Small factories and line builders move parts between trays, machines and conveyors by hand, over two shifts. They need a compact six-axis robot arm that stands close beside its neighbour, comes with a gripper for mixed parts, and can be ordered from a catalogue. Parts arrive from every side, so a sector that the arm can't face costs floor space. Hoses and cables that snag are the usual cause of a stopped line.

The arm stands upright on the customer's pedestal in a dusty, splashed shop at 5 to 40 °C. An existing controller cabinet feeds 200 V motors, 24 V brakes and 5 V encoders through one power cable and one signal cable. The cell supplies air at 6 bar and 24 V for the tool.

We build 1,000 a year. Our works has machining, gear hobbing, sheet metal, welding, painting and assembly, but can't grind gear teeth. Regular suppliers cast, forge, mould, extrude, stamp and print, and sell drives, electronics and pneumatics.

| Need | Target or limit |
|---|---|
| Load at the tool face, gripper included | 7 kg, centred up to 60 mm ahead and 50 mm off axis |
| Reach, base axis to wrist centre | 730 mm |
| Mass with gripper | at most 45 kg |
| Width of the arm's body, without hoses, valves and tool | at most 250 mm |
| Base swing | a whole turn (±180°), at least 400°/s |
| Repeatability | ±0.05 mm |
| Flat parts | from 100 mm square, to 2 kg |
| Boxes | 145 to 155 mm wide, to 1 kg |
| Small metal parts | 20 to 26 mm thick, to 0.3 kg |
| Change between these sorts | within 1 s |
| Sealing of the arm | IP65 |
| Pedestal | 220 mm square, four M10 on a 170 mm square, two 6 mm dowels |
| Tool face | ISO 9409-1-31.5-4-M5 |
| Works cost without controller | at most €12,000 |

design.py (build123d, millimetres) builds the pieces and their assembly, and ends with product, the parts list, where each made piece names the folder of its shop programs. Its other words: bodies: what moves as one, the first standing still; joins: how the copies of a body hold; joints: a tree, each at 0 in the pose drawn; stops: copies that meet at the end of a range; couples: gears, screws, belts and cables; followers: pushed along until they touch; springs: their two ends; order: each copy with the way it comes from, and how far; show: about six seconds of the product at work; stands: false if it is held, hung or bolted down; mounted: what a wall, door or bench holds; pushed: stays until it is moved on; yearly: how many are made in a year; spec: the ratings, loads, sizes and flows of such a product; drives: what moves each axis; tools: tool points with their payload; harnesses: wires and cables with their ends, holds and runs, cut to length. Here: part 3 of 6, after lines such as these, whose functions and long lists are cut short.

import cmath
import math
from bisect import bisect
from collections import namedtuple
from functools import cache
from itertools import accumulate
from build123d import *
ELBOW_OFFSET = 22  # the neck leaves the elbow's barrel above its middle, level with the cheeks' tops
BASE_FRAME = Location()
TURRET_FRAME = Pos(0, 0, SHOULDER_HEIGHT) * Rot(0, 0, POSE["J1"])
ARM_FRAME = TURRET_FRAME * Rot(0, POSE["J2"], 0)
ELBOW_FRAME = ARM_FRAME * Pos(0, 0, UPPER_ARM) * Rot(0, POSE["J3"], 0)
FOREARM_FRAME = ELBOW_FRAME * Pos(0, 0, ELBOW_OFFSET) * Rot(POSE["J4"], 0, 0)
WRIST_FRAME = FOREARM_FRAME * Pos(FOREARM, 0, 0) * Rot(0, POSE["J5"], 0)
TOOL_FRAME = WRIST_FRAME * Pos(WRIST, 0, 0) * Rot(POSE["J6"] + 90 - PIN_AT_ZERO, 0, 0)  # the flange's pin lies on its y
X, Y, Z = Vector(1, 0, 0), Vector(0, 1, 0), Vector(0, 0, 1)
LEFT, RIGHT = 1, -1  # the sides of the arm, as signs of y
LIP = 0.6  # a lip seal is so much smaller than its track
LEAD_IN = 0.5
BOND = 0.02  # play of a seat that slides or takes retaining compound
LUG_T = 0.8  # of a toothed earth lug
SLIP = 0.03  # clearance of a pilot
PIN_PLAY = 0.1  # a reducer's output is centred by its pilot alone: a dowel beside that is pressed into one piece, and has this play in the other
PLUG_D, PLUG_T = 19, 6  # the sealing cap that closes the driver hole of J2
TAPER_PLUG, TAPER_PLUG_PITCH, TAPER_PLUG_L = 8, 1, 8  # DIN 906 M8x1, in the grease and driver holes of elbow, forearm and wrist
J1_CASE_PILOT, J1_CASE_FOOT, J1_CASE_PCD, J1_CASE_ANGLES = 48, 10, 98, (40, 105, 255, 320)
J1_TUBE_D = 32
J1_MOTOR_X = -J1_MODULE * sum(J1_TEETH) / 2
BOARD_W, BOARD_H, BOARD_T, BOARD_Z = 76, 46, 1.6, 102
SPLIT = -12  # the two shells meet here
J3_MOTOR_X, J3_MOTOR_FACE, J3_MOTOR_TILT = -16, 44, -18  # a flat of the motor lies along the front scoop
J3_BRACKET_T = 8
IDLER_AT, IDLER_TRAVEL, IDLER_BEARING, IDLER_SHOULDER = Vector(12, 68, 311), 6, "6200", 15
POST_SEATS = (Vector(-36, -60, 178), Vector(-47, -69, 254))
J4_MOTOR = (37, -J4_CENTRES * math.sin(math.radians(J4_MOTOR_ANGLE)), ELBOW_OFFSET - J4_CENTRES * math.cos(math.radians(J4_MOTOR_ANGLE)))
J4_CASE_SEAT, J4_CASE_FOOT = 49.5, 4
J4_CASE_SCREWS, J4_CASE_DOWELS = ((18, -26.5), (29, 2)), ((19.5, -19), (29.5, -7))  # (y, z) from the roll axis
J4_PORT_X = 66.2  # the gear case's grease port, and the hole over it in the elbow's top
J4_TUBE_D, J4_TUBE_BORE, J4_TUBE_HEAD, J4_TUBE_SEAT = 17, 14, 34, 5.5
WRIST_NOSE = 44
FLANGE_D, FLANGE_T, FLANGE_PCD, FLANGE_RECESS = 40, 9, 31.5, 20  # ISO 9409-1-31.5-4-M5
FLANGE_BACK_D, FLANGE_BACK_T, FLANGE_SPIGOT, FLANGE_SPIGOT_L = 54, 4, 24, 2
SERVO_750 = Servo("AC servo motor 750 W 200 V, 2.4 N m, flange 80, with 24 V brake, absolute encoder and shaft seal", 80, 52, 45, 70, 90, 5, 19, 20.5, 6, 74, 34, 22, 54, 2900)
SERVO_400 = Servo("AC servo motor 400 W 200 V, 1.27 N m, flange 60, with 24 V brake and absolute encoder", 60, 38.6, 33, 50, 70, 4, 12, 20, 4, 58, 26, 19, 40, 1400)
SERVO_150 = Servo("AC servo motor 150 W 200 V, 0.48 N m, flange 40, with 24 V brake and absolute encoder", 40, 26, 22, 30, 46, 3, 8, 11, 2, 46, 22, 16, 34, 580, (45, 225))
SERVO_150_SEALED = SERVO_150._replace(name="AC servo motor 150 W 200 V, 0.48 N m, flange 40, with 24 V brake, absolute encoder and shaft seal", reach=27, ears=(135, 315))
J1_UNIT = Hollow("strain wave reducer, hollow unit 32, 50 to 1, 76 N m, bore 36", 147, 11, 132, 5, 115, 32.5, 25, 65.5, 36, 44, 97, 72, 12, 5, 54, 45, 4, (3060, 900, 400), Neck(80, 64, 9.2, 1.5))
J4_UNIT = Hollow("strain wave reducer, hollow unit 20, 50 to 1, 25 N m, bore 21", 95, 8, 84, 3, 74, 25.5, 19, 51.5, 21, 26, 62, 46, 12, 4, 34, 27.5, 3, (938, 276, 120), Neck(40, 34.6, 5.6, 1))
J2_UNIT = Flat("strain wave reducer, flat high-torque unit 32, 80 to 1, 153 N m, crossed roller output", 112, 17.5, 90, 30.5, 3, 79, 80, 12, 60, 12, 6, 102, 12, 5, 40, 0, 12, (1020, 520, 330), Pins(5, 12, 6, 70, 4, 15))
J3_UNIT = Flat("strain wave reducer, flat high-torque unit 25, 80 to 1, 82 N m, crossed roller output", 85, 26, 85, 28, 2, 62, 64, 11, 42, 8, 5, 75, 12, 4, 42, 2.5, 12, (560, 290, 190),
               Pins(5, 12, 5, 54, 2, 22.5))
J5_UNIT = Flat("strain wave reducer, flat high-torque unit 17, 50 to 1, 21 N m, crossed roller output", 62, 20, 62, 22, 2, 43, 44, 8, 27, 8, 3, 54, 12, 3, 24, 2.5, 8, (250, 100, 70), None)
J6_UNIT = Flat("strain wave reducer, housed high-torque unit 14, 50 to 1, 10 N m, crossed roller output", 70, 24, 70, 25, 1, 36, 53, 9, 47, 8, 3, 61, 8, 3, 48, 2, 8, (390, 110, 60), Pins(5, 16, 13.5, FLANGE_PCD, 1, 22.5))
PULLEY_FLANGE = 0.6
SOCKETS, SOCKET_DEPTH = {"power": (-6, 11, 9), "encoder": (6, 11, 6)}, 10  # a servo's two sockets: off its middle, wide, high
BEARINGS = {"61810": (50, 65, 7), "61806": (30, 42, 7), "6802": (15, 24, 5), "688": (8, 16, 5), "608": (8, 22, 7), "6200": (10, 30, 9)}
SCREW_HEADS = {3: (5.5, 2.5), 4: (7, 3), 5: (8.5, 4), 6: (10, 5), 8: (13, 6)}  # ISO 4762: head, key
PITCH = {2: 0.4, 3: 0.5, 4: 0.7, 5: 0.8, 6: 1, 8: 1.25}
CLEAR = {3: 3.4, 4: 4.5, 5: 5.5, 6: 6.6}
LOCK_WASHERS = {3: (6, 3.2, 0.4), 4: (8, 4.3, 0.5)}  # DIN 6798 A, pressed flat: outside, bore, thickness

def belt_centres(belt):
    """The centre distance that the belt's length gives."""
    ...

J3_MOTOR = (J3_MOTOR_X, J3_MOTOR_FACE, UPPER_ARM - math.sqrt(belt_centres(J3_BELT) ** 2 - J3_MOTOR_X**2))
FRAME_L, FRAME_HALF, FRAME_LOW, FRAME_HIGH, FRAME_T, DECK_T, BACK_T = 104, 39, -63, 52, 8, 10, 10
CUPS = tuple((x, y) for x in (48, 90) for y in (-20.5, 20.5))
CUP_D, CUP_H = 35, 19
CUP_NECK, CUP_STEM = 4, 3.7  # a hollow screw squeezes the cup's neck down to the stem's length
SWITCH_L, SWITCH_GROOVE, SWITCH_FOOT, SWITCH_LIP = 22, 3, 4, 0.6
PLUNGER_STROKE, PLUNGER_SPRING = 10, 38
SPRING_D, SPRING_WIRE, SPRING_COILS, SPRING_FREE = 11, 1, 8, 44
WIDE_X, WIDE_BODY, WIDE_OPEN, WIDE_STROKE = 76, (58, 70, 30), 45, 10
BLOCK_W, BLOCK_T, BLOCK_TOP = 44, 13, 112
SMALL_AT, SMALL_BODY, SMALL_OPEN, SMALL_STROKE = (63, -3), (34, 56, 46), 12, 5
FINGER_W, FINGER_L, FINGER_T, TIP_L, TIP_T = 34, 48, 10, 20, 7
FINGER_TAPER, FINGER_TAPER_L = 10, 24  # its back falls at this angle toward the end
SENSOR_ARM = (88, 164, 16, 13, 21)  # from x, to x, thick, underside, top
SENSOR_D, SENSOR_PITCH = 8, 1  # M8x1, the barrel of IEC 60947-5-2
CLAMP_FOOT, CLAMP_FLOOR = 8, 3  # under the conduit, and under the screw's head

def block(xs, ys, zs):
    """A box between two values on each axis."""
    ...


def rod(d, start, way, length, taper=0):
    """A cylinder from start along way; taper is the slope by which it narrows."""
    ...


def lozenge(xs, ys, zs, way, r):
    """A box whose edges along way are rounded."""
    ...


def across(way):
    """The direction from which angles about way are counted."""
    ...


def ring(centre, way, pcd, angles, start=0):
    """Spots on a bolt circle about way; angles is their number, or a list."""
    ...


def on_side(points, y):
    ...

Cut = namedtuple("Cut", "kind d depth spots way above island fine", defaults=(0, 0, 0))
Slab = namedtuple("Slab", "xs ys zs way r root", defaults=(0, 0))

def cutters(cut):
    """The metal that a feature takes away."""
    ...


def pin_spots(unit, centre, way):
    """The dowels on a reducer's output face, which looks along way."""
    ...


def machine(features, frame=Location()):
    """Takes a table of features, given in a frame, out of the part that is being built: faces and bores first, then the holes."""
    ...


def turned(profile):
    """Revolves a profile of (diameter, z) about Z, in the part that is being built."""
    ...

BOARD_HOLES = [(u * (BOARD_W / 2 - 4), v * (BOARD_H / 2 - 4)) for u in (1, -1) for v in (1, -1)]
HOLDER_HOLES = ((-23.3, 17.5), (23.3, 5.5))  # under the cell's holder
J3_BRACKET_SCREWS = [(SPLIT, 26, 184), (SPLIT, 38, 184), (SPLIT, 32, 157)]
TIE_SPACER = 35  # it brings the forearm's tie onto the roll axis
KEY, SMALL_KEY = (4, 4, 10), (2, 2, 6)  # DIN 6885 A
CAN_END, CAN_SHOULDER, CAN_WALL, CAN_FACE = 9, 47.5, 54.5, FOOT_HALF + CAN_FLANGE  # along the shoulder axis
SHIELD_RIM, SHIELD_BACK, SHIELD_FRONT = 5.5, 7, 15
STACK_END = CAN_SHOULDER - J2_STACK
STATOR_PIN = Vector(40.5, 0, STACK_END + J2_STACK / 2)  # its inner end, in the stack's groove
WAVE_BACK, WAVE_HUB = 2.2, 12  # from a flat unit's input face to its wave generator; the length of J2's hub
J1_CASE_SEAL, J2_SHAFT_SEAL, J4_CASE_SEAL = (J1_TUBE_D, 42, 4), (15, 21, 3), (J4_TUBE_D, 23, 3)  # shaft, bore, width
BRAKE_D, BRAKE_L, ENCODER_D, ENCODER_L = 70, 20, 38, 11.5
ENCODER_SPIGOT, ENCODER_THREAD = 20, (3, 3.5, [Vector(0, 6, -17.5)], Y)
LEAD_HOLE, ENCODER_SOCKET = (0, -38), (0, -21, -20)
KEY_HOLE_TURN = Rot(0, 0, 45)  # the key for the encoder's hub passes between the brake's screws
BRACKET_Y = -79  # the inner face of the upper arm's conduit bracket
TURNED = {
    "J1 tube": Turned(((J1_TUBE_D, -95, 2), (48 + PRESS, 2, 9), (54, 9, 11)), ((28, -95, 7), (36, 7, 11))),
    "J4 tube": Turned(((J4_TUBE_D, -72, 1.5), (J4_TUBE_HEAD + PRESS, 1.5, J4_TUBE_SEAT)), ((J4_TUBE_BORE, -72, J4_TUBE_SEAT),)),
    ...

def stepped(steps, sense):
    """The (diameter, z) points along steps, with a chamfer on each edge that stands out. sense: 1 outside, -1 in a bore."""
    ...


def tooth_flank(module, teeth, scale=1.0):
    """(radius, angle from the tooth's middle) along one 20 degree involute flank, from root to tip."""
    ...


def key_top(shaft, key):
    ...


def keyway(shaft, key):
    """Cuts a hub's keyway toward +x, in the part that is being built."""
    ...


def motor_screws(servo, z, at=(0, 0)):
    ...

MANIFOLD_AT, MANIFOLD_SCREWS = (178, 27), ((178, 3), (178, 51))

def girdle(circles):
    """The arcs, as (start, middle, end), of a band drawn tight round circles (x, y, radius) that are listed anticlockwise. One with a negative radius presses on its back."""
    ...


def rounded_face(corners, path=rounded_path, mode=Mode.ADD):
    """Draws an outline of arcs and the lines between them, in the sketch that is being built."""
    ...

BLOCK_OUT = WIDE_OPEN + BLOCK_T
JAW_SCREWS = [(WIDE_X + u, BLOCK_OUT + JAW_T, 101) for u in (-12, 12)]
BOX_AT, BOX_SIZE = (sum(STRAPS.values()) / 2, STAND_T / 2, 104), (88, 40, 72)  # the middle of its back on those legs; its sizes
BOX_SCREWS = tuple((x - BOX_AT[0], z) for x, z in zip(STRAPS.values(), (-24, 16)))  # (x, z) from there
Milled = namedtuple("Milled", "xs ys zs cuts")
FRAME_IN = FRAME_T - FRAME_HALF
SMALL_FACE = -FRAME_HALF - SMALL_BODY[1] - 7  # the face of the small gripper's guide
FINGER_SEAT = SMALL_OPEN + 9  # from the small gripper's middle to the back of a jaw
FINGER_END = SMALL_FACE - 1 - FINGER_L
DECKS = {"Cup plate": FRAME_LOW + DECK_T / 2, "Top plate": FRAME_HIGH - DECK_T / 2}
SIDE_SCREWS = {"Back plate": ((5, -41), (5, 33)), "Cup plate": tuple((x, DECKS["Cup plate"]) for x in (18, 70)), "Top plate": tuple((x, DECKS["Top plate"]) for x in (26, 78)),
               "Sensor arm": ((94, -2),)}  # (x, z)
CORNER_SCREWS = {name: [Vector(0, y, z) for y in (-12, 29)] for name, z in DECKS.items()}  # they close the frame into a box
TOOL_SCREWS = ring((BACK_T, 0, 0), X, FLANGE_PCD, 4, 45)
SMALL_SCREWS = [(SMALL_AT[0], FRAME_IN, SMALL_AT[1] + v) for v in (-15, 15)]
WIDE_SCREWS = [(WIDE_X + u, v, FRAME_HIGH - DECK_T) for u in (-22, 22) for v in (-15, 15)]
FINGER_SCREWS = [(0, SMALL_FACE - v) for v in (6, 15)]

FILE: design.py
TIP_SCREWS = [(u, FINGER_END + TIP_L / 2) for u in (-8.5, 8.5)]
SENSOR_Y, SENSOR_Z, PIPE_Z = FRAME_IN + SENSOR_ARM[2] / 2, 5, -6
GRIPPER_CLAMP = (28, FRAME_HALF, DECKS["Top plate"])
HOSE_HOLE = Vector(26, FRAME_IN, 14)
SENSOR_DOWEL = (97, FRAME_IN, 13)
POST_RISE = POST_SEATS[1] - POST_SEATS[0]
POST_HOLES = ((0, 0), (0, math.hypot(POST_RISE.X, POST_RISE.Z)))  # (x, z) on the arm's bracket, from its lower post
ARM_CLAMPS, ARM_CLAMP_Y, EAR_T = ((-4.5, -32), (-4.5, 104)), -104, 5
J3_FOOT, J3_FOOT_T, J3_FOOT_GRIP, J3_ROOT = (149, 190.5), 22, 15, 3  # the bracket's foot: from and to z, thick, under the screws' heads; the blends into the plate
J3_MOTOR_SCREWS = ring(J3_MOTOR, Y, SERVO_400.pcd, 4, 45 + J3_MOTOR_TILT)


def edge_threads(name):
    return Cut("tap", 4, 10, on_side(SIDE_SCREWS[name], FRAME_IN), -Y)


def corner_threads(name):
    return Cut("tap", 4, 11, [spot + X * BACK_T for spot in CORNER_SCREWS[name]], -X)


MILLED = {
    "J3 motor bracket": Milled((J3_MOTOR_X - 30, J3_MOTOR_X + 30), (20, J3_MOTOR_FACE + J3_BRACKET_T), (J3_FOOT[0], J3_MOTOR[2] + 36), {
        "motor face": Slab((-60, 30), (19, J3_MOTOR_FACE), (J3_FOOT[1], 290), -Y, root=J3_ROOT),
        "corner": Slab((J3_MOTOR_X + 21.5, 40), (J3_MOTOR_FACE - 1, 60), (J3_MOTOR[2] + 26, 300), Y, 4.5),
        "rear corner": Slab((-60, J3_MOTOR_X - 7), (J3_MOTOR_FACE - 1, 60), (J3_MOTOR[2] + 28, 300), Y, 4.5),
        "lower corner": Slab((-60, J3_MOTOR_X - 21.5), (J3_MOTOR_FACE - 1, 60), (140, J3_MOTOR[2] - 21), Y, 4.5),
        "foot face": Slab((SPLIT, 30), (10, 60), (140, J3_FOOT[1] + J3_ROOT), X, root=J3_ROOT),
        "foot back": Slab((-60, SPLIT - J3_FOOT_T), (10, 60), (140, J3_FOOT[1] + J3_ROOT), -X, root=J3_ROOT),
        "foot side": Slab((-60, 30), (J3_MOTOR_FACE + 4, 60), (140, J3_FOOT[1] - 8), Y, root=J3_ROOT),
        "motor pilot": Cut("pocket", SERVO_400.pilot + 0.05, J3_BRACKET_T + 1, [Vector(J3_MOTOR) + Y * J3_BRACKET_T], Y),
        "motor screws": Cut("tap", 4, J3_BRACKET_T + 1.5, [spot + Y * J3_BRACKET_T for spot in J3_MOTOR_SCREWS[1::2]], Y),
        "screw recesses": Cut("sink", 9.5, J3_FOOT_T - J3_FOOT_GRIP, [Vector(spot) - X * J3_FOOT_T for spot in J3_BRACKET_SCREWS], -X),
        "screw holes": Cut("drill", CLEAR[5], J3_FOOT_GRIP + 1, [Vector(spot) - X * J3_FOOT_GRIP for spot in J3_BRACKET_SCREWS], -X)}),
    "Arm bracket": Milled((-17, 8), (ARM_CLAMP_Y, BRACKET_Y), (-39, 111), {
        **{f"{name} ear": Slab((-18, 9), (ARM_CLAMP_Y + EAR_T, BRACKET_Y + 1), zs, Y) for name, zs in (("lower", (-40, -11)), ("upper", (83, 112)))},
        "post holes": Cut("drill", 5.5, 26, on_side(POST_HOLES, ARM_CLAMP_Y), -Y), "screw recesses": Cut("sink", 9.5, 6, on_side(POST_HOLES, ARM_CLAMP_Y), -Y),
        "clamp screws": Cut("tap", 5, EAR_T + 2, on_side(ARM_CLAMPS, ARM_CLAMP_Y), -Y)}),
    "Back plate": Milled((0, BACK_T), (FRAME_IN, FRAME_HALF), (FRAME_LOW, FRAME_HIGH), {
        "centring seat": Cut("pocket", FLANGE_RECESS, 4, [(0, 0, 0)], -X), "pin hole": Cut("ream", 5, 5, ring((0, 0, 0), X, FLANGE_PCD, 1), -X),
        "screw holes": Cut("drill", 5.5, BACK_T + 1, TOOL_SCREWS, X), "screw recesses": Cut("sink", 9.5, 5, TOOL_SCREWS, X), "edge threads": edge_threads("Back plate"),
        "corner holes": Cut("drill", 4.3, BACK_T + 1, sum(CORNER_SCREWS.values(), []), -X), "corner recesses": Cut("sink", 8, 4, sum(CORNER_SCREWS.values(), []), -X)}),
    "Side plate": Milled((0, FRAME_L), (-FRAME_HALF, FRAME_IN), (FRAME_LOW, FRAME_HIGH), {
        "screw holes": Cut("drill", 4.3, FRAME_T + 1, on_side(sum(SIDE_SCREWS.values(), ()), -FRAME_HALF), -Y),
        "screw recesses": Cut("sink", 8, 4, on_side(sum(SIDE_SCREWS.values(), ()), -FRAME_HALF), -Y),
        "gripper holes": Cut("drill", 5.5, FRAME_T + 1, SMALL_SCREWS, Y), "hose hole": Cut("drill", 16, FRAME_T + 1, [HOSE_HOLE], Y),
        "spare thread": Cut("tap", 4, FRAME_T + 1.5, [(50, FRAME_IN, -30)], Y), "pin hole": Cut("ream", 5, 4.5, [SENSOR_DOWEL], Y)}),
    "Cup plate": Milled((BACK_T, FRAME_L), (FRAME_IN, FRAME_HALF), (FRAME_LOW, FRAME_LOW + DECK_T), {
        "plunger holes": Cut("drill", 12.2, DECK_T + 1, [(x, y, FRAME_LOW) for x, y in CUPS], -Z), "edge threads": edge_threads("Cup plate"),
        "corner threads": corner_threads("Cup plate")}),
    "Top plate": Milled((BACK_T, FRAME_L), (FRAME_IN, FRAME_HALF), (FRAME_HIGH - DECK_T, FRAME_HIGH), {
        "gripper holes": Cut("drill", 4.5, DECK_T + 1, WIDE_SCREWS, -Z), "edge threads": edge_threads("Top plate"), "corner threads": corner_threads("Top plate"),
        "clamp screw": Cut("tap", 5, 9, [GRIPPER_CLAMP], Y)}),
    "Sensor arm": Milled(SENSOR_ARM[:2], (FRAME_IN, FRAME_IN + SENSOR_ARM[2]), (-12, SENSOR_ARM[4]), {
        "throat": Slab((SENSOR_ARM[0] + 19, SENSOR_ARM[1] - 7), (FRAME_IN - 1, FRAME_IN + SENSOR_ARM[2] + 1), (-30, SENSOR_ARM[3]), -Z),
        "lug": Slab((SENSOR_ARM[1] - 20, SENSOR_ARM[1] + 1), (FRAME_IN - 1, FRAME_IN + SENSOR_ARM[2] + 1), (-30, -1.5), -Z),
        "sensor thread": Cut("tap", SENSOR_D, 9.5, [(SENSOR_ARM[1], SENSOR_Y, SENSOR_Z)], X, fine=SENSOR_PITCH),
        "pipe thread": Cut("tap", 5, 6.5, [(SENSOR_ARM[0] + 19, SENSOR_Y, PIPE_Z)], X), "edge threads": edge_threads("Sensor arm"),
        "pin hole": Cut("ream", 5, 8.5, [SENSOR_DOWEL], -Y)}),
    "Finger": Milled((-FINGER_W / 2, FINGER_W / 2), (FINGER_END, SMALL_FACE - 1), (-FINGER_T / 2, FINGER_T / 2), {
        "screw holes": Cut("drill", 4.5, FINGER_T + 1, [(*p, FINGER_T / 2) for p in FINGER_SCREWS], Z), "tip screws": Cut("tap", 3, FINGER_T + 1, [(*p, FINGER_T / 2) for p in TIP_SCREWS], Z),
        "taper": Cut("pocket", 64, 0, [(0, FINGER_END + FINGER_TAPER_L, FINGER_T / 2)], Z.rotate(Axis.X, FINGER_TAPER), 5)}),
    "Finger tip": Milled((-FINGER_W / 2, FINGER_W / 2), (FINGER_END, FINGER_END + TIP_L), (0, TIP_T), {
        "screw holes": Cut("drill", 3.4, TIP_T + 1, [(*p, TIP_T) for p in TIP_SCREWS], Z), "screw recesses": Cut("sink", 6, 3.2, [(*p, TIP_T) for p in TIP_SCREWS], Z)}),
}


def milled_piece(name):
    xs, ys, zs, cuts = MILLED[name]
    with BuildPart() as piece:
        with Locations(tuple(sum(v) / 2 for v in (xs, ys, zs))):
            Box(*(v[1] - v[0] for v in (xs, ys, zs)))
        machine(cuts)
    return piece.part


def make_j3_motor_bracket():
    return milled_piece("J3 motor bracket")


def make_arm_bracket():
    return milled_piece("Arm bracket")


def make_back_plate():
    return milled_piece("Back plate")


def make_side_plate():
    return milled_piece("Side plate")


def make_cup_plate():
    return milled_piece("Cup plate")


def make_top_plate():
    return milled_piece("Top plate")


def make_sensor_arm():
    return milled_piece("Sensor arm")


def make_finger():
    return milled_piece("Finger")


def make_finger_tip():
    return milled_piece("Finger tip")


# ---------------------------------------------------------------- gear cases of J1 and J4, about the joint's axis on their seats
# Each carries its motor, and its bores set the centre distance. It is a closed room: the motor has a shaft seal and goes in on flange sealant,
# the reducer's neck has an O-ring, and a lip seal runs on the cable tube. Once that tube is in, it is filled through its port to a third
# with the reducer's semi-fluid grease (NLGI 00), so that the teeth dip and don't churn. J1's plug is also its vent.
Tier = namedtuple("Tier", "circles low high way")  # an outline round circles, milled from the side that way points to
Case = namedtuple("Case", "tiers cuts")
J1_SHAFT, J4_SHAFT = (J1_MOTOR_X, 0), (J4_MOTOR[1], J4_MOTOR[2] - ELBOW_OFFSET)
J1_CASE_TOP, J4_CASE_BACK, J4_CASE_SHOULDER, J4_CASE_TOP, J4_NECK_R = 26, J4_MOTOR[0] - J4_CASE_SEAT, 17.5, 23.5, 22.5
J1_PORT = Vector(-105, 0, 18)
J4_EARS = motor_screws(SERVO_150_SEALED, J4_CASE_BACK, J4_SHAFT)

CASES = {
    "J1 gear case": Case(
        {"spigot": Tier(((0, 0, (J1_CASE_PILOT - SLIP) / 2),), -J1_CASE_SEAL[2], 0, -Z),
         "foot": Tier(((0, 0, 54), (-99, 34, 6), (-99, -34, 6)), 0, J1_CASE_FOOT, -Z),
         "body": Tier(((0, 0, 43.5), (*J1_SHAFT, 37.5), (J1_PORT.X + 4, 6, 4), (J1_PORT.X + 4, -6, 4), (*J1_SHAFT, 37.5)), J1_CASE_FOOT, J1_CASE_TOP, Z)},
        {"motor pilot": Cut("seat", SERVO_750.pilot + SLIP, 3, [(*J1_SHAFT, 0)], -Z), "pinion room": Cut("pocket", 68, 19.5, [(*J1_SHAFT, 3)], -Z),
         "seal seat": Cut("seat", *J1_CASE_SEAL[1:], [(0, 0, -J1_CASE_SEAL[2])], -Z), "tube way": Cut("pocket", J1_TUBE_D + 2, 8, [(0, 0, 0)], -Z),
         "motor screws": Cut("tap", 5, J1_CASE_FOOT + 1, motor_screws(SERVO_750, 0, J1_SHAFT), -Z),
         "wheel room": Cut("seat", J1_UNIT.neck.bore, 19, [(0, 0, J1_CASE_TOP)], Z),
         "screw holes": Cut("drill", 5.5, J1_CASE_FOOT + 0.5, ring((0, 0, J1_CASE_FOOT), Z, J1_CASE_PCD, J1_CASE_ANGLES), Z),
         "grease hole": Cut("tap", 5, 8.2, [J1_PORT], -X)}),
    "J4 gear case": Case(
        {"snout": Tier([circle for ear in J4_EARS for circle in ((ear.X, ear.Y, 3), (*J4_SHAFT, 17.5))], J4_CASE_BACK, 0, -Z),
         "neck": Tier(((0, 0, J4_NECK_R),), J4_CASE_SHOULDER, J4_CASE_TOP, Z),
         "body": Tier(((0, 0, J4_NECK_R), (*J4_SHAFT, 17)), J4_CASE_FOOT, J4_CASE_SHOULDER, Z),
         "foot": Tier(((0, 0, J4_NECK_R), (*J4_SHAFT, 17), (*J4_CASE_SCREWS[0], 4), (*J4_CASE_DOWELS[1], 4), (*J4_CASE_SCREWS[1], 4)), 0, J4_CASE_FOOT, Z)},
        {"motor pilot": Cut("seat", SERVO_150.pilot + SLIP, 28, [(*J4_SHAFT, J4_CASE_BACK)], -Z), "motor screws": Cut("tap", 3, 6, J4_EARS, -Z),
         "seal seat": Cut("pocket", *J4_CASE_SEAL[1:], [(0, 0, 0)], -Z), "tube way": Cut("pocket", J4_TUBE_D + 2, 2, [(0, 0, J4_CASE_SEAL[2])], -Z),
         "wheel room": Cut("seat", J4_UNIT.neck.bore, 19, [(0, 0, J4_CASE_TOP)], Z),
         "screw holes": Cut("drill", 4.5, J4_CASE_FOOT + 1, [(*at, J4_CASE_FOOT) for at in J4_CASE_SCREWS], Z),
         "dowel holes": Cut("ream", 4 + BOND, J4_CASE_FOOT + 1, [(*at, J4_CASE_FOOT) for at in J4_CASE_DOWELS], Z),  # the dowels are tight in the elbow, and slide here
         "grease hole": Cut("tap", 3, 5, [(0, J4_NECK_R, J4_PORT_X - J4_CASE_SEAT)], Y, 0.5)}),
}


def gear_case(name):
    tiers, cuts = CASES[name]
    with BuildPart() as case:
        for circles, low, high, _ in tiers.values():
            with BuildSketch(Plane.XY.offset(low)) as section:
                rounded_face(circles, girdle)
            extrude(section.sketch, high - low, dir=Z)
        machine(cuts)
    return case.part


def make_j1_gear_case():
    return gear_case("J1 gear case")


def make_j4_gear_case():
    return gear_case("J4 gear case")


# ---------------------------------------------------------------- board
def make_battery_board():
    """Keeps the encoders' turn counts while the controller is off."""
    with BuildPart() as board:
        with BuildSketch():
            Rectangle(BOARD_W, BOARD_H)
            with Locations(*BOARD_HOLES):
                Circle(1.6, mode=Mode.SUBTRACT)
            with Locations(*HOLDER_HOLES):
                Circle(1.3, mode=Mode.SUBTRACT)
        extrude(amount=BOARD_T)
    return board.part


# ---------------------------------------------------------------- bought parts
def sleeve(outer, inner, low, high, mode=Mode.ADD):
    """A ring or disc about Z, in the part that is being built."""
    revolve(Face(Wire.make_polygon([(inner / 2, 0, low), (outer / 2, 0, low), (outer / 2, 0, high), (inner / 2, 0, high)])), Axis.Z, mode=mode)


def hexagon(flats, low, high, mode=Mode.ADD):
    """A hexagon about Z, in the part that is being built."""
    extrude(Face(Wire.make_polygon(ring((0, 0, low), Z, flats / math.cos(math.pi / 6), 6))), high - low, dir=Z, mode=mode)


def bores(d, depth, spots, way):
    """Plain holes from spots on a face that looks along way, in the part that is being built."""
    add([rod(d, spot, -way, depth) for spot in spots], mode=Mode.SUBTRACT)


def bolt_heads(d, key, spots, way, high):
    """The socket heads of a bought unit's own screws, in the part that is being built."""
    add([rod(d, spot, way, high) for spot in spots])
    add([Solid.extrude(Face(Wire.make_polygon(ring(Vector(spot) + way * high, way, key / math.cos(math.pi / 6), 6))), way * -0.6 * high) for spot in spots], mode=Mode.SUBTRACT)


def feather(shaft, key, low, high):
    """A shaft's parallel key, toward +x, in the part that is being built."""
    add(block((0, key_top(shaft, key)), (-key / 2, key / 2), (low, high)))


@cache
def make_screw(d, length):
    head, key = SCREW_HEADS[d]
    with BuildPart() as screw:
        turned([(0, -length), (d * 0.8, -length), (d, d / 10 - length), (d, 0), (head, 0), (head, d * 0.9), (head - d / 5, d), (0, d)])
        hexagon(key, d * 0.45, d, Mode.SUBTRACT)
    return screw.part


def make_button_screw():
    with BuildPart() as screw:
        turned([(0, -10), (3.2, -10), (4, -9.6), (4, 0), (7.6, 0), (7.6, 0.4), (6, 1.5), (3.6, 2.2), (0, 2.2)])
        hexagon(2.5, 0.8, 2.2, Mode.SUBTRACT)
    return screw.part


def make_set_screw(d=3, key=1.5, length=3):
    with BuildPart() as screw:
        turned([(0, -length), (d - 0.6, -length), (d, 0.3 - length), (d, 0), (0, 0)])
        hexagon(key, -0.4 * length, 0, Mode.SUBTRACT)
    return screw.part


def make_shoulder_screw():
    """Its shoulder seats at z = 0."""
    with BuildPart() as screw:
        turned([(0, -4), (2.4, -4), (3, -3.7), (3, 0), (4, 0), (4, 16), (6, 16), (6, 18.7), (5.4, 19), (0, 19)])
        hexagon(2, 17, 19, Mode.SUBTRACT)
    return screw.part


SPACER_THREAD = (3, 7, [(0, 0, TIE_SPACER)], Z)


def make_spacer():
    with BuildPart() as spacer:
        hexagon(5.5, 0, TIE_SPACER)
        turned([(0, -6), (2.4, -6), (3, -5.7), (3, 0), (0, 0)])
        bores(*SPACER_THREAD)
    return spacer.part


def make_breather():
    with BuildPart() as plug:
        hexagon(8, 0, 4)
        turned([(0, -5), (4.2, -5), (5, -4.6), (5, 4), (7, 4), (7, 6.5), (6, 7), (0, 7)])
        bores(2, 7, [(0, 0, -5)], -Z)
    return plug.part


def make_nut():
    with BuildPart() as nut:
        hexagon(8, 0, 4.7)
        bores(5, 4.7, [(0, 0, 4.7)], Z)
    return nut.part


def make_dowel(d, length):
    with BuildPart() as pin:
        turned([(0, 0), *stepped(((d, 0, length),), 1), (0, length)])
    return pin.part


def make_stepped_dowel(pins):
    """Its shank is ground to m6, and its thin end stands in the reducer's output."""
    shank, step = pins.d + 0.01, pins.length - pins.out + LEAD_IN
    with BuildPart() as pin:
        turned([(0, 0), *stepped(((pins.d - PIN_PLAY, 0, step), (shank, step, pins.length)), 1), (0, pins.length)])
    return pin.part


def make_key(size=KEY):
    with BuildPart() as key:
        with BuildSketch(Plane.YZ):
            SlotOverall(size[2], size[0], rotation=90)
        extrude(amount=size[1])
    return key.part


def make_ring(outer, inner, width):
    with BuildPart() as part:
        sleeve(outer, inner, 0, width)
    return part.part


def make_o_ring(bore, cord):
    with BuildPart() as seal:
        Torus((bore + cord) / 2, cord / 2)
    return seal.part


def make_bearing_ring(size, inner):
    bore, outside, width = BEARINGS[size]
    race = bore + 0.325 * (outside - bore)
    return make_ring(race, bore, width) if inner else make_ring(outside, race + 0.4, width)


def servo_section(servo, corner, low, high):
    add(block((-servo.frame / 2, servo.frame / 2), (-servo.frame / 2, servo.frame / 2), (low, high)) & rod(2 * corner, (0, 0, low), Z, high - low))


def servo_flange(servo):
    return servo.screw + 2


def servo_socket(servo, name):
    """The middle of the mouth of one of a servo's sockets, which look away from the shaft."""
    x, _, high = SOCKETS[name]
    return Vector(x, (servo.frame + high) / 2, -servo_flange(servo) - SOCKET_DEPTH)


def make_servo_stator(servo):
    """The flange face is at z = 0 and the shaft points up."""
    flange = servo_flange(servo)
    with BuildPart() as stator:
        servo_section(servo, servo.waist, -servo.stator, -flange)
        bores(SCREW_HEADS[servo.screw][0] + 1.5, servo.stator, ring((0, 0, -flange), Z, servo.pcd, 4, 45), Z)
        servo_section(servo, servo.corner, -flange, 0)
        sleeve(servo.pilot, 0, 0, 2.5)
        add([block((x - wide / 2, x + wide / 2), (servo.frame / 2 - 2, servo.frame / 2 + high), (-flange - SOCKET_DEPTH, -flange)) for x, wide, high in SOCKETS.values()])
        bores(servo.screw + 0.5, flange, motor_screws(servo, 0), Z)
        sleeve(servo.frame * 0.55 + 1, 0, 5 - servo.stator, -9, Mode.SUBTRACT)
        sleeve(servo.shaft + 0.1, 0, -servo.stator, 3, Mode.SUBTRACT)
    return stator.part


def make_servo_rotor(servo):
    with BuildPart() as rotor:
        sleeve(servo.shaft, 0, -servo.stator - servo.brake - 4, servo.reach)
        sleeve(servo.frame * 0.55, 0, 5.3 - servo.stator, -9.3)
        feather(servo.shaft, servo.key, servo.reach * 0.42, servo.reach - 0.5)
    return rotor.part


def make_servo_brake(servo):
    with BuildPart() as brake:
        servo_section(servo, servo.waist, -servo.stator - servo.brake, -servo.stator)
        bores(SCREW_HEADS[servo.screw][0] + 1.5, servo.brake, ring((0, 0, -servo.stator), Z, servo.pcd, 4, 45), Z)
        bores(servo.shaft + 0.4, servo.brake, [(0, 0, -servo.stator)], Z)
    return brake.part


def make_servo_encoder(servo):
    top = -servo.stator - servo.brake
    with BuildPart() as cap:
        turned([(0, top - servo.encoder), (servo.cap - 6, top - servo.encoder), (servo.cap, top - servo.encoder + 3), (servo.cap, top), (servo.shaft + 0.4, top), (servo.shaft + 0.4, top - 5), (0, top - 5)])
    return cap.part


def neck_groove(unit):
    return 1.7 * unit.neck.cord - unit.neck.length - unit.depth


def make_hollow_housing(unit):
    """The flange's lower face is at z = 0 and the output looks up."""
    with BuildPart() as case:
        sleeve(unit.body, unit.shaft + 0.9, -unit.depth, unit.out_z - 1)
        chamfer(case.edges().filter_by(GeomType.CIRCLE), 0.8)
        sleeve(unit.od, unit.body - 2, 0, unit.flange)
        bores(unit.screw + 0.5, unit.flange, ring((0, 0, unit.flange), Z, unit.pcd, 12), Z)
        sleeve(unit.out_d + 0.2, 0, 2, unit.out_z, Mode.SUBTRACT)
        bore, inside, length, cord = unit.neck
        sleeve(bore - 0.2, inside, -unit.depth - length, -unit.depth)
        sleeve(bore, bore - 1.6 * cord, neck_groove(unit) - 0.7 * cord, neck_groove(unit) + 0.7 * cord, Mode.SUBTRACT)
    return case.part


def hollow_threads(unit):
    """(size, depth, spots, way) of the threads in the output and in the input."""
    return ((unit.out_screw, 1.5 * unit.out_screw + 1, ring((0, 0, unit.out_z), Z, unit.out_pcd, unit.out_n), Z),
            (unit.in_screw, 5.5, ring((0, 0, unit.out_z + 1 - unit.length), Z, unit.in_pcd, 6), -Z))


def make_hollow_output(unit):
    with BuildPart() as disc:
        sleeve(unit.out_d, unit.shaft + 0.2, 2.1, unit.out_z)
        bores(*hollow_threads(unit)[0])
    return disc.part


def make_hollow_input(unit):
    low = unit.out_z + 1 - unit.length
    with BuildPart() as shaft:
        sleeve(unit.shaft, unit.bore, low, unit.out_z + 1)
        sleeve(unit.shaft + 0.8, unit.bore, low, 1.8)
        sleeve(unit.in_d, unit.bore, low, -unit.depth - 0.3)
        bores(*hollow_threads(unit)[1])
    return shaft.part


def flat_threads(unit):
    """(size, depth, spots, way) of the threads in the output and in the housing's input face."""
    return ((unit.out_screw, unit.out_t - 1, ring((0, 0, unit.length), Z, unit.out_pcd, unit.out_n), Z), (unit.screw, 11, ring((0, 0, 0), Z, unit.pcd, unit.n), -Z))


def make_flat_housing(unit):
    """Circular spline, outer race and input cover. The input face is at z = 0 and the output looks up."""
    with BuildPart() as case:
        sleeve(unit.od, 0, 0, unit.ring)
        chamfer(case.edges().filter_by(GeomType.CIRCLE), 0.5)
        sleeve(unit.body - 1, 0, 0, unit.length - unit.lip)
        if unit.pilot_h:
            sleeve(unit.pilot, 0, -unit.pilot_h, 0)
        sleeve(unit.cup + 0.2, 0, 2, unit.length, Mode.SUBTRACT)
        sleeve(unit.out_d + 0.2, 0, unit.length - unit.out_t - 0.1, unit.length, Mode.SUBTRACT)
        sleeve(unit.shaft + 0.1 if unit.pilot_h else unit.pilot, 0, -5, 5, Mode.SUBTRACT)
        if unit in (J3_UNIT, J5_UNIT):
            bores(*flat_threads(unit)[1])
        else:
            bores(CLEAR[unit.screw], unit.ring, ring((0, 0, unit.ring), Z, unit.pcd, unit.n), Z)
        if unit is J6_UNIT:
            bores(6, 4, ring((0, 0, unit.ring), Z, unit.pcd, unit.n), Z)
    return case.part


def make_flat_output(unit):
    """The inner race with the flexible cup."""
    with BuildPart() as cup:
        sleeve(unit.out_d, 0, unit.length - unit.out_t, unit.length)
        sleeve(unit.cup, unit.cup - 1.6, 2.4, unit.length - unit.out_t)
        bores(*flat_threads(unit)[0])
        if unit.pins:
            bores(unit.pins.d, unit.pins.length - unit.pins.out, pin_spots(unit, (0, 0, unit.length), Z), Z)
        if unit is J2_UNIT:
            bores(PLUG_D - 2, unit.out_t, [(0, 0, unit.length)], Z)
            bores(PLUG_D, PLUG_T, [(0, 0, unit.length)], Z)
        if unit is J6_UNIT:
            bores(FLANGE_SPIGOT, FLANGE_SPIGOT_L + 0.3, [(0, 0, unit.length)], Z)
    return cup.part


def make_flat_input(unit, reach):
    """The wave generator, with a keyed shaft that stands out by reach, or with a keyed bore."""
    key = 2 if unit.shaft < 10 else 4
    with BuildPart() as wave:
        sleeve(unit.cup - 1.8, 0 if reach else unit.shaft, WAVE_BACK, unit.length - unit.out_t - 0.2)
        sleeve(unit.cup - 14, unit.shaft + 12, 8, unit.length, Mode.SUBTRACT)
        if reach:
            sleeve(unit.shaft - BOND * (unit is J6_UNIT), 0, -reach, 3)
            if unit is J6_UNIT:
                add(cutters(TURNED["Cross shaft"].cuts["gear keyway"])[0].moved(Pos(0, 0, -WRIST_NOSE)), mode=Mode.SUBTRACT)
            else:
                feather(unit.shaft, key, 0.5 - reach, 6.5 - reach)
        else:
            sleeve(unit.cup - 14, 0, WAVE_BACK + WAVE_HUB, unit.length, Mode.SUBTRACT)
            keyway(unit.shaft, key)
    return wave.part


def make_j2_stator():
    """Stack, potted end windings and the sleeve of the leads, along the shoulder axis."""
    with BuildPart() as stator:
        sleeve(85, 63, STACK_END, CAN_SHOULDER)
        sleeve(80.6, 64, STACK_END - 5.3, CAN_SHOULDER + 5.7)
        add(rod(3.4, (*LEAD_HOLE, SHIELD_RIM - 2), Z, 15))
        add(block((STATOR_PIN.X - 0.1, 45), (-1.5, 1.5), (STACK_END, CAN_SHOULDER)), mode=Mode.SUBTRACT)
    return stator.part


def j2_encoder_screws():
    return 3, 6.5, ring((0, 0, SHIELD_BACK - BRAKE_L), Z, 46, 2), -Z


def make_j2_brake():
    with BuildPart() as brake:
        sleeve(BRAKE_D, 14, SHIELD_BACK - BRAKE_L, SHIELD_BACK)
        sleeve(52.4, 0, -3.6, SHIELD_BACK - 0.4, Mode.SUBTRACT)
        sleeve(22, 0, 0, SHIELD_BACK, Mode.SUBTRACT)
        bores(4.5, BRAKE_L, TURNED["End shield"].cuts["brake screws"].spots, Z)
        bores(*j2_encoder_screws())
        bores(ENCODER_SPIGOT, 1.8, [(0, 0, SHIELD_BACK - BRAKE_L)], -Z)
    return brake.part


def make_j2_brake_disc():
    with BuildPart() as disc:
        sleeve(52, 12, -3.5, SHIELD_BACK - 0.5)
        keyway(12, 4)
    return disc.part


def make_j2_encoder():
    top = SHIELD_BACK - BRAKE_L
    with BuildPart() as encoder:
        sleeve(ENCODER_D, 0, top - ENCODER_L, top)
        add(lozenge((-27, 27), (-5, 5), (top - 3, top), Z, 4))
        add(block((-7, 7), (0, ENCODER_SOCKET[1]), (ENCODER_SOCKET[2] - 3, ENCODER_SOCKET[2] + 3)))
        sleeve(ENCODER_SPIGOT - BOND, 0, top, top + 1.5)
        sleeve(13, 0, top - 10, top + 2, Mode.SUBTRACT)
        sleeve(29, 0, top - 10, top - 7.5, Mode.SUBTRACT)
        bores(3.4, 3, j2_encoder_screws()[2], Z)
        with Locations(KEY_HOLE_TURN):
            bores(3.4, ENCODER_D, ENCODER_THREAD[2], -Y)
    return encoder.part


def make_j2_encoder_hub():
    """It carries the code disc."""
    top = SHIELD_BACK - BRAKE_L
    with BuildPart() as hub:
        turned([(6, top - 9), (28, top - 9), (28, top - 8), (12, top - 8), (12, top + 1), (6, top + 1)])
        bores(*ENCODER_THREAD)
    return hub.part


def pulley_d(belt, teeth):
    """The pitch line lies in the belt's cords."""
    return teeth * belt.pitch / math.pi - {3: 0.76, 5: 1.14}[belt.pitch]


def pulley_thread(belt, teeth, bore):
    """The set screw's thread, a quarter turn from the keyway."""
    return 3, (pulley_d(belt, teeth) - bore) / 2 + 0.5, [Vector(0, pulley_d(belt, teeth) / 2, belt.width / 2)], Y


def make_pulley(belt, teeth, bore, flanged):
    """The belt runs from z = 0 to its width."""
    d = pulley_d(belt, teeth)
    with BuildPart() as pulley:
        with BuildSketch(Plane.XY.offset(-0.1)):
            Circle(d / 2)
            with PolarLocations(d / 2 - 0.1 * belt.pitch, teeth, 180 / teeth):
                Circle(0.3 * belt.pitch, mode=Mode.SUBTRACT)
            Circle(bore / 2, mode=Mode.SUBTRACT)
        extrude(amount=belt.width + 0.2)
        for low in (-0.1 - PULLEY_FLANGE, belt.width + 0.1) * flanged:
            sleeve(d + 3, bore, low, low + PULLEY_FLANGE)
        keyway(bore, 2 if bore < 10 else 4)
        bores(*pulley_thread(belt, teeth, bore))
    return pulley.part


def make_belt(belt, idlers):
    """The driven pulley is at the origin, the motor's along +x and an idler on the side of -y; the teeth are left off."""
    with BuildPart() as loop:
        with BuildSketch():
            for grow, mode in ((belt.back, Mode.ADD), (0.01, Mode.SUBTRACT)):
                driven, driver = (pulley_d(belt, n) / 2 + grow for n in (belt.driven, belt.driver))
                rollers = [(at.X, at.Y, grow - belt.back - BEARINGS[IDLER_BEARING][1] / 2) for at in idlers]
                rounded_face([(0, 0, driven), *rollers, (belt_centres(belt), 0, driver)], girdle, mode)
        extrude(amount=belt.width)
    return loop.part


MITRE_TEETH, MITRE_BACK, MITRE_TOE = 20, 20, 0.72  # module 1; from the apex to the hub's back; the toe's share of the cone's length


def make_mitre_gear():
    """The apex of the pitch cone is at the origin and the hub points up. The spiral teeth are drawn straight."""
    pitch, slant = MITRE_TEETH / 2, math.sqrt(0.5)
    flank = tooth_flank(1, MITRE_TEETH / slant, 1.2)
    heel = [Vector(r * slant * math.cos(a / slant), r * slant * math.sin(a / slant), 2 * pitch - r * slant) for r, a in [(flank[0][0] - 0.3, flank[0][1]), *flank[1:]]]
    heel += [Vector(p.X, -p.Y, p.Z) for p in heel[::-1]]
    heel = [p * (2 * pitch / (p.X + p.Z)) for p in heel]
    tooth = Solid.make_loft([Wire.make_polygon([p * share for p in heel]) for share in (MITRE_TOE, 1)], ruled=True)
    root_d, root_z = 2 * flank[0][0] * slant, 2 * pitch - flank[0][0] * slant
    with BuildPart() as gear:
        turned([(8, root_z * MITRE_TOE), (root_d * MITRE_TOE, root_z * MITRE_TOE), (root_d + 0.6, root_z + 0.4), (16, root_z + 2), (16, MITRE_BACK - 0.5), (10.4, MITRE_BACK - 0.5), (10.4, MITRE_BACK), (8, MITRE_BACK)])
        with PolarLocations(0, MITRE_TEETH):
            add(tooth)
        keyway(8, 2)
        bores(*MITRE_THREAD)
    return gear.part


MITRE_THREAD = (3, 4.5, [Vector(0, 8, 16)], Y)


POWER_PINS, SIGNAL_PINS = ((25, 16), (15, 10)), ((7, 5), (14, 12))  # circle, count


def make_socket(bore, flange, pcd, height, pins):
    """A square flange socket; the panel's face is at z = 0."""
    with BuildPart() as socket:
        add(lozenge((-flange / 2, flange / 2), (-flange / 2, flange / 2), (0, 3), Z, 3))
        sleeve(bore - 0.2, 0, -9, 0)
        sleeve(bore + 3, bore - 1, 3, height)
        add([rod(1.2, spot, Z, height - 7) for circle, count in pins for spot in ring((0, 0, 3), Z, circle, count)])
        bores(3.4, 3, ring((0, 0, 3), Z, pcd, 4, 45), Z)
    return socket.part


def make_tie_mount():
    with BuildPart() as mount:
        add(lozenge((-4.5, 13), (-4.5, 4.5), (0, 3), Z, 2))
        add(block((5, 13), (-4.5, 4.5), (0, 5.5)))
        add(block((4, 14), (-2, 2), (3, 4.4)), mode=Mode.SUBTRACT)
        bores(3.4, 3, [(0, 0, 3)], Z)
    return mount.part


def make_conduit_clamp(d):
    """Stands on z = 0 and holds a conduit along Y; its lid has a hole for the key."""
    half, rise = d / 2 + 4, d / 2 + CLAMP_FOOT
    with BuildPart() as clamp:
        add(lozenge((-half, half), (-6, 6), (0, rise + half), Y, 3))
        fillet(clamp.edges().filter_by(Axis.X).group_by(Axis.Z)[-1], 1)
        add(block((half - 1, half + 2.5), (-4, 4), (rise + 1, rise + 8)))
        bores(d + 0.2, 14, [(0, 7, rise)], Y)
        sleeve(9, 0, CLAMP_FLOOR, 40, Mode.SUBTRACT)
        sleeve(5.3, 0, 0, CLAMP_FLOOR, Mode.SUBTRACT)
    return clamp.part


GLAND_AT, GLAND_L = (BOX_SIZE[0] / 2, 18.5, 16), 25
GLAND_CABLES = {"feed": 5.2, "valve": 4.4, "gripper": 4.4}  # across; the insert is squeezed down onto each
GLAND_HOLES = dict(zip(GLAND_CABLES, ring((0, 0, GLAND_L), Z, 7.6, len(GLAND_CABLES))))


def box_threads():
    return 3, 7, on_side(BOX_SCREWS, 0), -Y


def make_junction_box():
    """The middle of its back is the origin; the lid is on the left, the gland in front."""
    length, width, height = BOX_SIZE
    with BuildPart() as box:
        for inset, ys in ((0, (0, width - 7)), (0.6, (0, width)), (0, (width - 6.4, width))):
            add(lozenge((inset - length / 2, length / 2 - inset), ys, (inset - height / 2, height / 2 - inset), Y, 4 - inset))
        corners = [Vector(u * (length / 2 - 7), width, v * (height / 2 - 7)) for u in (1, -1) for v in (1, -1)]
        bores(6, 2, corners, Y)
        bolt_heads(5, 2, [corner - Y * 2 for corner in corners], Y, 1.7)
        add(block((12 - length / 2, length / 2 - 8), (8, width - 3), (3 - height / 2, height / 2 - 3)), mode=Mode.SUBTRACT)
        bores(20, 9, [GLAND_AT], X)
        bores(*box_threads())
    return box.part


def make_gland():
    with BuildPart() as gland:
        hexagon(25, 0, 4)
        hexagon(24, 7, 15)
        turned([(0, -8), (20, -8), (20, 7), (23, 7), (23, 19), (21, 23), (16, GLAND_L), (0, GLAND_L)])
        sleeve(14, 0, -8, GLAND_L - 10, Mode.SUBTRACT)
        for cable, d in GLAND_CABLES.items():
            bores(d, 10, [GLAND_HOLES[cable]], Z)
    return gland.part


VALVE_PITCH, VALVE_BASE, VALVE_TOP = 13, 18, 44
VALVE_PORTS = [Vector(u, k * VALVE_PITCH, VALVE_TOP + 11) for k, row in ((1, (-14.4, -4.8, 4.8, 14.4)), (0, (-7, 7)), (-1, (-7, 7))) for u in row]
AIR_INLET, VALVE_LEAD = Vector(32, 0, 8), Vector(31, 15, 8)


def make_valve_manifold():
    """A stepped base with two double solenoid valves and an ejector, their fixing screws and push-in fittings."""
    with BuildPart() as manifold:
        add(lozenge((-22, 22), (-28, 28), (0, VALVE_BASE), X, 1.5))
        add([lozenge((-23, 23), (s * 20, s * 31), (15, VALVE_BASE + 3), X, 1) for s in (LEFT, RIGHT)], mode=Mode.SUBTRACT)
        for y in (-VALVE_PITCH, 0, VALVE_PITCH):
            add(lozenge((-20, 20), (y - 6, y + 6), (VALVE_BASE, VALVE_TOP), X, 1.2))
            bolt_heads(4, 2, [(x, y + 6, z) for x, z in ((-13, 25), (13, 37))] * (y > 0) or [(0, y, VALVE_TOP)], Y if y > 0 else Z, 0.8)
        for port in VALVE_PORTS:
            with BuildSketch(Plane((port.X, port.Y, VALVE_TOP))):
                RegularPolygon(4.5, 6, major_radius=False, rotation=30)
            extrude(amount=4)
            add([rod(8, port - Z * 2.5, -Z, 5), rod(6, port, -Z, 3), rod(8, port, -Z, 1.2)])
        add([rod(11, AIR_INLET - X * 2.5, -X, 8), rod(8, AIR_INLET, -X, 3), rod(11, AIR_INLET, -X, 1.2), *(rod(10, (22, v, 8), X, 9, 0.2) for v in (-15, 15))])
        bolt_heads(9, 4, [(0, 28, 8)], Y, 2)
        bores(4.5, 16, [(x - MANIFOLD_AT[0], y - MANIFOLD_AT[1], 15) for x, y in MANIFOLD_SCREWS], Z)
    return manifold.part


def make_silencer():
    with BuildPart() as silencer:
        hexagon(10, 0, 3)
        turned([(0, 3), (9, 3), (7, 8), (0, 8)])
    return silencer.part


def make_solenoid():
    """The pilot with its hand button, the coil under its knurled nut, and the plug with its screw and its gland."""
    with BuildPart() as coil:
        add(lozenge((20, 31), (-6, 6), (VALVE_BASE + 1, VALVE_TOP + 1), X, 1))
        add(rod(4, (25.5, 0, VALVE_TOP + 1), Z, 2))
        add([rod(9, (31, 0, 31), X, 22), lozenge((32, 50), (-6, 6), (VALVE_BASE + 3, VALVE_TOP - 2), X, 2)])
        with BuildSketch(Plane((51, 0, 31), z_dir=X)):
            RegularPolygon(5.8, 12)
        extrude(amount=4)
        add([block((35, 47), (-4.5, 4.5), (VALVE_TOP - 2, VALVE_TOP)), lozenge((33, 49), (-5.8, 5.8), (VALVE_TOP - 1, VALVE_TOP + 17), Y, 2)])
        add(rod(8, (49, 0, VALVE_TOP + 9), X, 6, 0.15))
        bolt_heads(4, 2, [(41, 0, VALVE_TOP + 17)], Z, 1.2)
    return coil.part


WIDE_RODS = ((12, 23), (-12, 9))  # (x, z) of one jaw's rods from the middle of the body's underside; the other jaw is turned half round
WIDE_PORTS = [(Vector(WIDE_BODY[0] / 2, v, 8), X, Y.rotate(Axis.X, -30)) for v in (-16, 16)]

WIDE_GROOVES, SMALL_GROOVES = (18.5, 24.5), (-8, 8)  # z of the switches' grooves


def wide_threads():
    return 4, 7.5, [Vector(x - WIDE_X, y, 0) for x, y, _ in WIDE_SCREWS], -Z


def hose_mouth(spot, way, out):
    return spot + way * 8 + out * 15


def speed_control(spot, way, out):
    """A throttle elbow with its knob, standing on a cylinder's port."""
    add([rod(9, spot, way, 13), rod(3, spot, way, 18), rod(6, spot + way * 17, way, 4), rod(7.5, hose_mouth(spot, way, out), -out, 14)])


def switch_groove(face, ys, z):
    """A T-slot in the face at that x."""
    under_lips = sorted(face - math.copysign(depth, face) for depth in (SWITCH_LIP, SWITCH_GROOVE))
    return block((face - SWITCH_GROOVE, face + SWITCH_GROOVE), ys, (z - SWITCH_GROOVE / 2, z + SWITCH_GROOVE / 2)) + block(under_lips, ys, (z - SWITCH_FOOT / 2, z + SWITCH_FOOT / 2))


SWITCH_LEAD = Vector(SWITCH_L / 2 - 2, 0, 4)
SWITCH_SCREW = Vector(2.5 - SWITCH_L / 2, 0, 0)
SWITCH_THREAD = (2, 3.3, [SWITCH_SCREW + Z * 0.5], Z)


def make_switch():
    """It lies along X in a groove under z = 0 and senses the piston's magnet; its set screw jacks it against the groove's lips."""
    with BuildPart() as switch:
        for width, top in ((SWITCH_GROOVE - 0.1, 0.5), (SWITCH_FOOT - 0.1, -SWITCH_LIP)):
            add(lozenge((-SWITCH_L / 2, SWITCH_L / 2), (-width / 2, width / 2), (0.2 - SWITCH_GROOVE, top), Z, 1))
        add([rod(2.8, SWITCH_LEAD, -Z, SWITCH_LEAD.Z), rod(1.6, (2, 0, 0), Z, 0.9)])
        bores(*SWITCH_THREAD)
    return switch.part


def make_wide_gripper():
    length, width, height = WIDE_BODY
    with BuildPart() as case:
        add(lozenge((-length / 2, length / 2), (-width / 2, width / 2), (0, height), Y, 2))
        add([switch_groove(length / 2, (-40, 40), z) for z in WIDE_GROOVES], mode=Mode.SUBTRACT)
        for port in WIDE_PORTS:
            speed_control(*port)
        bores(8.1, width, [(s * u, width / 2, z) for u, z in WIDE_RODS for s in (1, -1)], Y)
        for way in (Y, -Y):  # the rods' wipers lie behind retaining rings
            for d, depth in ((12.5, 1), (10.5, 2)):
                bores(d, depth, [Vector(s * u, 0, z) + way * (width / 2) for u, z in WIDE_RODS for s in (1, -1)], way)
        bores(*wide_threads())
    return case.part


def wide_jaw_threads():
    return 5, 9, [Vector(x - WIDE_X, BLOCK_OUT, z - FRAME_HIGH) for x, _, z in JAW_SCREWS], Y


def make_wide_jaw_carrier():
    with BuildPart() as carrier:
        add(block((-BLOCK_W / 2, BLOCK_W / 2), (WIDE_OPEN, BLOCK_OUT), (1, BLOCK_TOP - FRAME_HIGH)))
        bores(11, 5, [(s * u, BLOCK_OUT, z) for u, z in WIDE_RODS for s in (1, -1)], Y)
        add([rod(8, (u, BLOCK_OUT - 5, z), -Y, 74) for u, z in WIDE_RODS])
        bolt_heads(8.5, 4, on_side(WIDE_RODS, BLOCK_OUT - 5), Y, 4.5)
        bores(*wide_jaw_threads())
    return carrier.part


SMALL_PORTS = [(Vector(8, -v, SMALL_BODY[2] / 2), Z, -X) for v in (11, 32)]


def small_threads():
    return 5, 10, [Vector(0, 0, z - SMALL_AT[1]) for _, _, z in SMALL_SCREWS], Y


def make_small_gripper():
    """The middle of the mounting face is the origin, and the jaws point to -y."""
    width, length, height = SMALL_BODY
    with BuildPart() as case:
        add(lozenge((-width / 2, width / 2), (-length, 0), (-height / 2, height / 2), Y, 1.5))
        add([switch_groove(side * width / 2, (-length, 0), z) for side in (1, -1) for z in SMALL_GROOVES] + [block((-1.5, 1.5), (-length, 0), (-height, 3 - height / 2))], mode=Mode.SUBTRACT)
        bores(4, 5, [(width / 2, -v, z) for v in (22, 42) for z in (-15, 15)], X)
        add(block((-12, 12), (-length - 7, -length), (-30, 30)))
        add(block((-5.05, 5.05), (-length - 8, -length - 1), (-31, 31)), mode=Mode.SUBTRACT)
        add(block((-7.05, 7.05), (-length - 4.05, -length - 1), (-31, 31)), mode=Mode.SUBTRACT)
        for port in SMALL_PORTS:
            speed_control(*port)
        bores(*small_threads())
    return case.part


def small_jaw_threads():
    return 4, 7.5, [Vector(0, y + FRAME_HALF, FINGER_SEAT) for _, y in FINGER_SCREWS], Z


def make_small_jaw():
    root = -SMALL_BODY[1] - 1.05
    with BuildPart() as jaw:
        add(block((-5, 5), (root - 26, root), (SMALL_OPEN, FINGER_SEAT)))
        add(block((-7, 7), (root - 2.95, root), (SMALL_OPEN - 2, FINGER_SEAT + 6)))
        bores(*small_jaw_threads())
    return jaw.part


BUSH_TOP, PLUNGER_TOP = 14, 24  # above the cup plate's underside
NUT_T, CUP_SEAT = BUSH_TOP - DECK_T, -16 - PLUNGER_SPRING
CUP_THREAD = (5, 9, [(0, 0, CUP_SEAT - CUP_STEM)], -Z)
FITTING_PORT = Vector(15, 0, 11)


def make_plunger_bush():
    """The cup plate's underside is at z = 0."""
    with BuildPart() as bush:
        hexagon(17, -6, 0)
        sleeve(12, 0, 0, BUSH_TOP)
        bores(7.1, 26, [(0, 0, BUSH_TOP)], Z)
    return bush.part


def make_plunger_nut():
    with BuildPart() as nut:
        hexagon(17, 0, NUT_T)
        bores(12, NUT_T, [(0, 0, NUT_T)], Z)
    return nut.part


def make_plunger_rod():
    foot = -6 - PLUNGER_SPRING
    with BuildPart() as stem:
        turned([(0, CUP_SEAT - CUP_STEM), (8, CUP_SEAT - CUP_STEM), (8, CUP_SEAT), (23, CUP_SEAT), (23, foot - 1), (21, foot), (8.6, foot), (8.6, -6 - PLUNGER_STROKE), (7, -6 - PLUNGER_STROKE),
                (7, BUSH_TOP), (6, BUSH_TOP), (6, BUSH_TOP + 5), (0, BUSH_TOP + 5)])
        bores(2.5, 120, [(0, 0, PLUNGER_TOP)], Z)
        bores(*CUP_THREAD)
    return stem.part


def make_cup_screw():
    with BuildPart() as screw:
        turned([(2.5, -8), (4.2, -8), (5, -7.6), (5, 0), (16, 0), (16, 1.2), (14, 2), (2.5, 2)])
        hexagon(3, -1, 2, Mode.SUBTRACT)
    return screw.part


def make_plunger_cap():
    with BuildPart() as cap:
        hexagon(10, BUSH_TOP, PLUNGER_TOP)
        bores(6, 5.5, [(0, 0, BUSH_TOP)], -Z)
        bores(5, 5, [(0, 0, PLUNGER_TOP)], Z)
    return cap.part


def make_plunger_spring():
    return make_ring(SPRING_D, SPRING_D - 2 * SPRING_WIRE, PLUNGER_SPRING)


def make_elbow_fitting():
    with BuildPart() as fitting:
        hexagon(9, 0, 4)
        turned([(0, -4), (5, -4), (5, 2), (8.6, 2), (8.6, 15), (7, 16), (0, 16)])
        add(rod(8, FITTING_PORT, -X, FITTING_PORT.X))
        add([rod(2.5, (0, 0, -4), Z, 17), rod(2.2, FITTING_PORT, -X, FITTING_PORT.X)], mode=Mode.SUBTRACT)
    return fitting.part


def make_suction_cup():
    """One and a half folds; the neck's top is at z = 0, and it stretches over a stem of 8."""
    with BuildPart() as cup:
        turned([(7.75, 0), (24, 0), (CUP_D - 2, -6), (CUP_D - 2, -7.5), (25, -12), (CUP_D, 0.8 - CUP_H), (CUP_D, -CUP_H), (CUP_D - 2, -CUP_H), (21, -12), (CUP_D - 7, -6.8), (21, -CUP_NECK), (7.75, -CUP_NECK)])
    return cup.part


def make_part_sensor():
    with BuildPart() as sensor:
        with BuildSketch():
            Circle(7.5)
            with PolarLocations(7.8, 18):
                Circle(0.8, mode=Mode.SUBTRACT)
        extrude(amount=14)
        sleeve(SENSOR_D, 0, -12, 16)
    return sensor.part


def make_probe():
    with BuildPart() as probe:
        turned([(0, -5), (5, -5), (5, 54), (6.5, 54), (6.5, 60), (2, 66), (0, 66)])
        hexagon(8, 0, 6)
    return probe.part


# ---------------------------------------------------------------- where everything sits
# Each piece: its entry in the parts list, what builds it, and for each copy its body and its place.
Item = namedtuple("Item", "entry make copies")
ITEMS = {}
LIMITERS = {}  # the copies that belong to each moulded cover
WHITE, BLACK, ANODISED = "#eef2f0 paint", "#16181b paint", "aluminium"
LINKS = {"base": BASE_FRAME, "turret": TURRET_FRAME, "upper arm": ARM_FRAME, "elbow": ELBOW_FRAME, "forearm": FOREARM_FRAME, "wrist": WRIST_FRAME, "tool": TOOL_FRAME}


def stand(frame, spot, way=Z, turn=0):
    """The place at a spot of a frame whose z looks along way."""
    return frame * Plane(Vector(spot), across(way), way).location * Rot(0, 0, turn)


def point(frame, spot=(0, 0, 0)):
    return [round(v, 4) for v in (frame * Pos(Vector(spot))).position]


def heading(frame, way=Z):
    return [round(v, 6) for v in (frame * Pos(Vector(way))).position - frame.position]


def enter(name, entry, make, body, places):
    item = ITEMS.setdefault(name, Item(entry, make, []))
    item.copies.extend((body, place) for place in places or [LINKS[body]])


def made(name, material, finish, make, body, *places):
    enter(name, {"folder": name.lower().replace(" ", "_"), "material": material, "finish": finish}, make, body, places)


def thread_list(threads, male=False, pitch=None):
    return [{"male": male, "d": d, "pitch": pitch or PITCH.get(d, 1.5), "from": list(Vector(p)), "to": list(Vector(p) - way * depth)} for d, depth, spots, way in threads for p in spots]


def bought(name, sold_as, material, finish, grams, make, body, *places, threads=(), male=False, pitch=None):
    entry = {"bought": sold_as, "material": material, "finish": finish, "grams": grams}
    if threads:
        entry["threads"] = thread_list(threads, male, pitch)
    enter(name, entry, make, body, places)


def screws(name, d, length, body, spots, way, lift=0, frame=None):
    """Socket screws whose heads bear at lift above the spots."""
    places = [stand(frame or LINKS[body], Vector(spot) + way * lift, way) for spot in spots]
    enter(name, {"bought": f"ISO4762 M{d}x{length}", "finish": "blackened steel"}, lambda: make_screw(d, length), body, places)


def screws_in(name, length, body, cut, lift, frame=None):
    """Socket screws in a row of tapped holes, through a part that is lift thick."""
    screws(name, cut.d, length, body, cut.spots, cut.way, lift, frame)


def earth_stud(name, d, length, body, spot, way, frame=None):
    """A screw with a captive lock washer that holds one lug on bare metal, and nothing else."""
    outer, bore, thick = LOCK_WASHERS[d]
    screws(f"{name} screw", d, length, body, [spot], way, LUG_T + thick, frame)
    bought(f"{name} lock washer", f"serrated lock washer DIN 6798 A {bore}", "spring steel", "zinc steel", d / 40, lambda: make_ring(outer, bore, thick), body,
           stand(frame or LINKS[body], Vector(spot) + way * LUG_T, way))


def dowels(name, d, length, body, spots, way, out, frame=None):
    """Dowels that stand so far out of the spots, along way."""
    enter(name, {"bought": f"ISO2338 {d}x{length}"}, lambda: make_dowel(d, length), body, [stand(frame or LINKS[body], Vector(spot) + way * (out - length), way) for spot in spots])


def lip_seal(name, size, body, place):
    shaft, bore, width = size
    bought(name, f"lip seal {shaft} x {bore} x {width}, NBR", "rubber NBR", "black rubber", round(bore / 12), lambda: make_ring(bore + LIP / 2, shaft - LIP, width), body, place)


def sealing_cap(name, body, place):
    bought(name, f"sealing cap {PLUG_D} x {PLUG_T}, NBR", "rubber NBR", "black rubber", 3, lambda: make_ring(PLUG_D + LIP / 2, 0, PLUG_T), body, place)


def taper_plugs(name, body, cut):
    """Their faces are touched up with the arm's paint. They are drawn parallel."""
    bought(name, f"taper plug DIN 906 M{TAPER_PLUG}x{TAPER_PLUG_PITCH}, with sealing coat", "steel", WHITE, 2, lambda: make_set_screw(TAPER_PLUG, 4, TAPER_PLUG_L), body,
           *(stand(LINKS[body], spot, cut.way) for spot in cut.spots), threads=[(TAPER_PLUG, TAPER_PLUG_L, [(0, 0, 0)], Z)], male=True, pitch=TAPER_PLUG_PITCH)


def output_dowels(axis, unit):
    body, place = ITEMS[f"{axis} reducer output"].copies[0]
    dowels(f"{axis} output dowel", unit.pins.d, unit.pins.length, body, pin_spots(unit, (0, 0, unit.length), Z), Z, unit.pins.out, place)
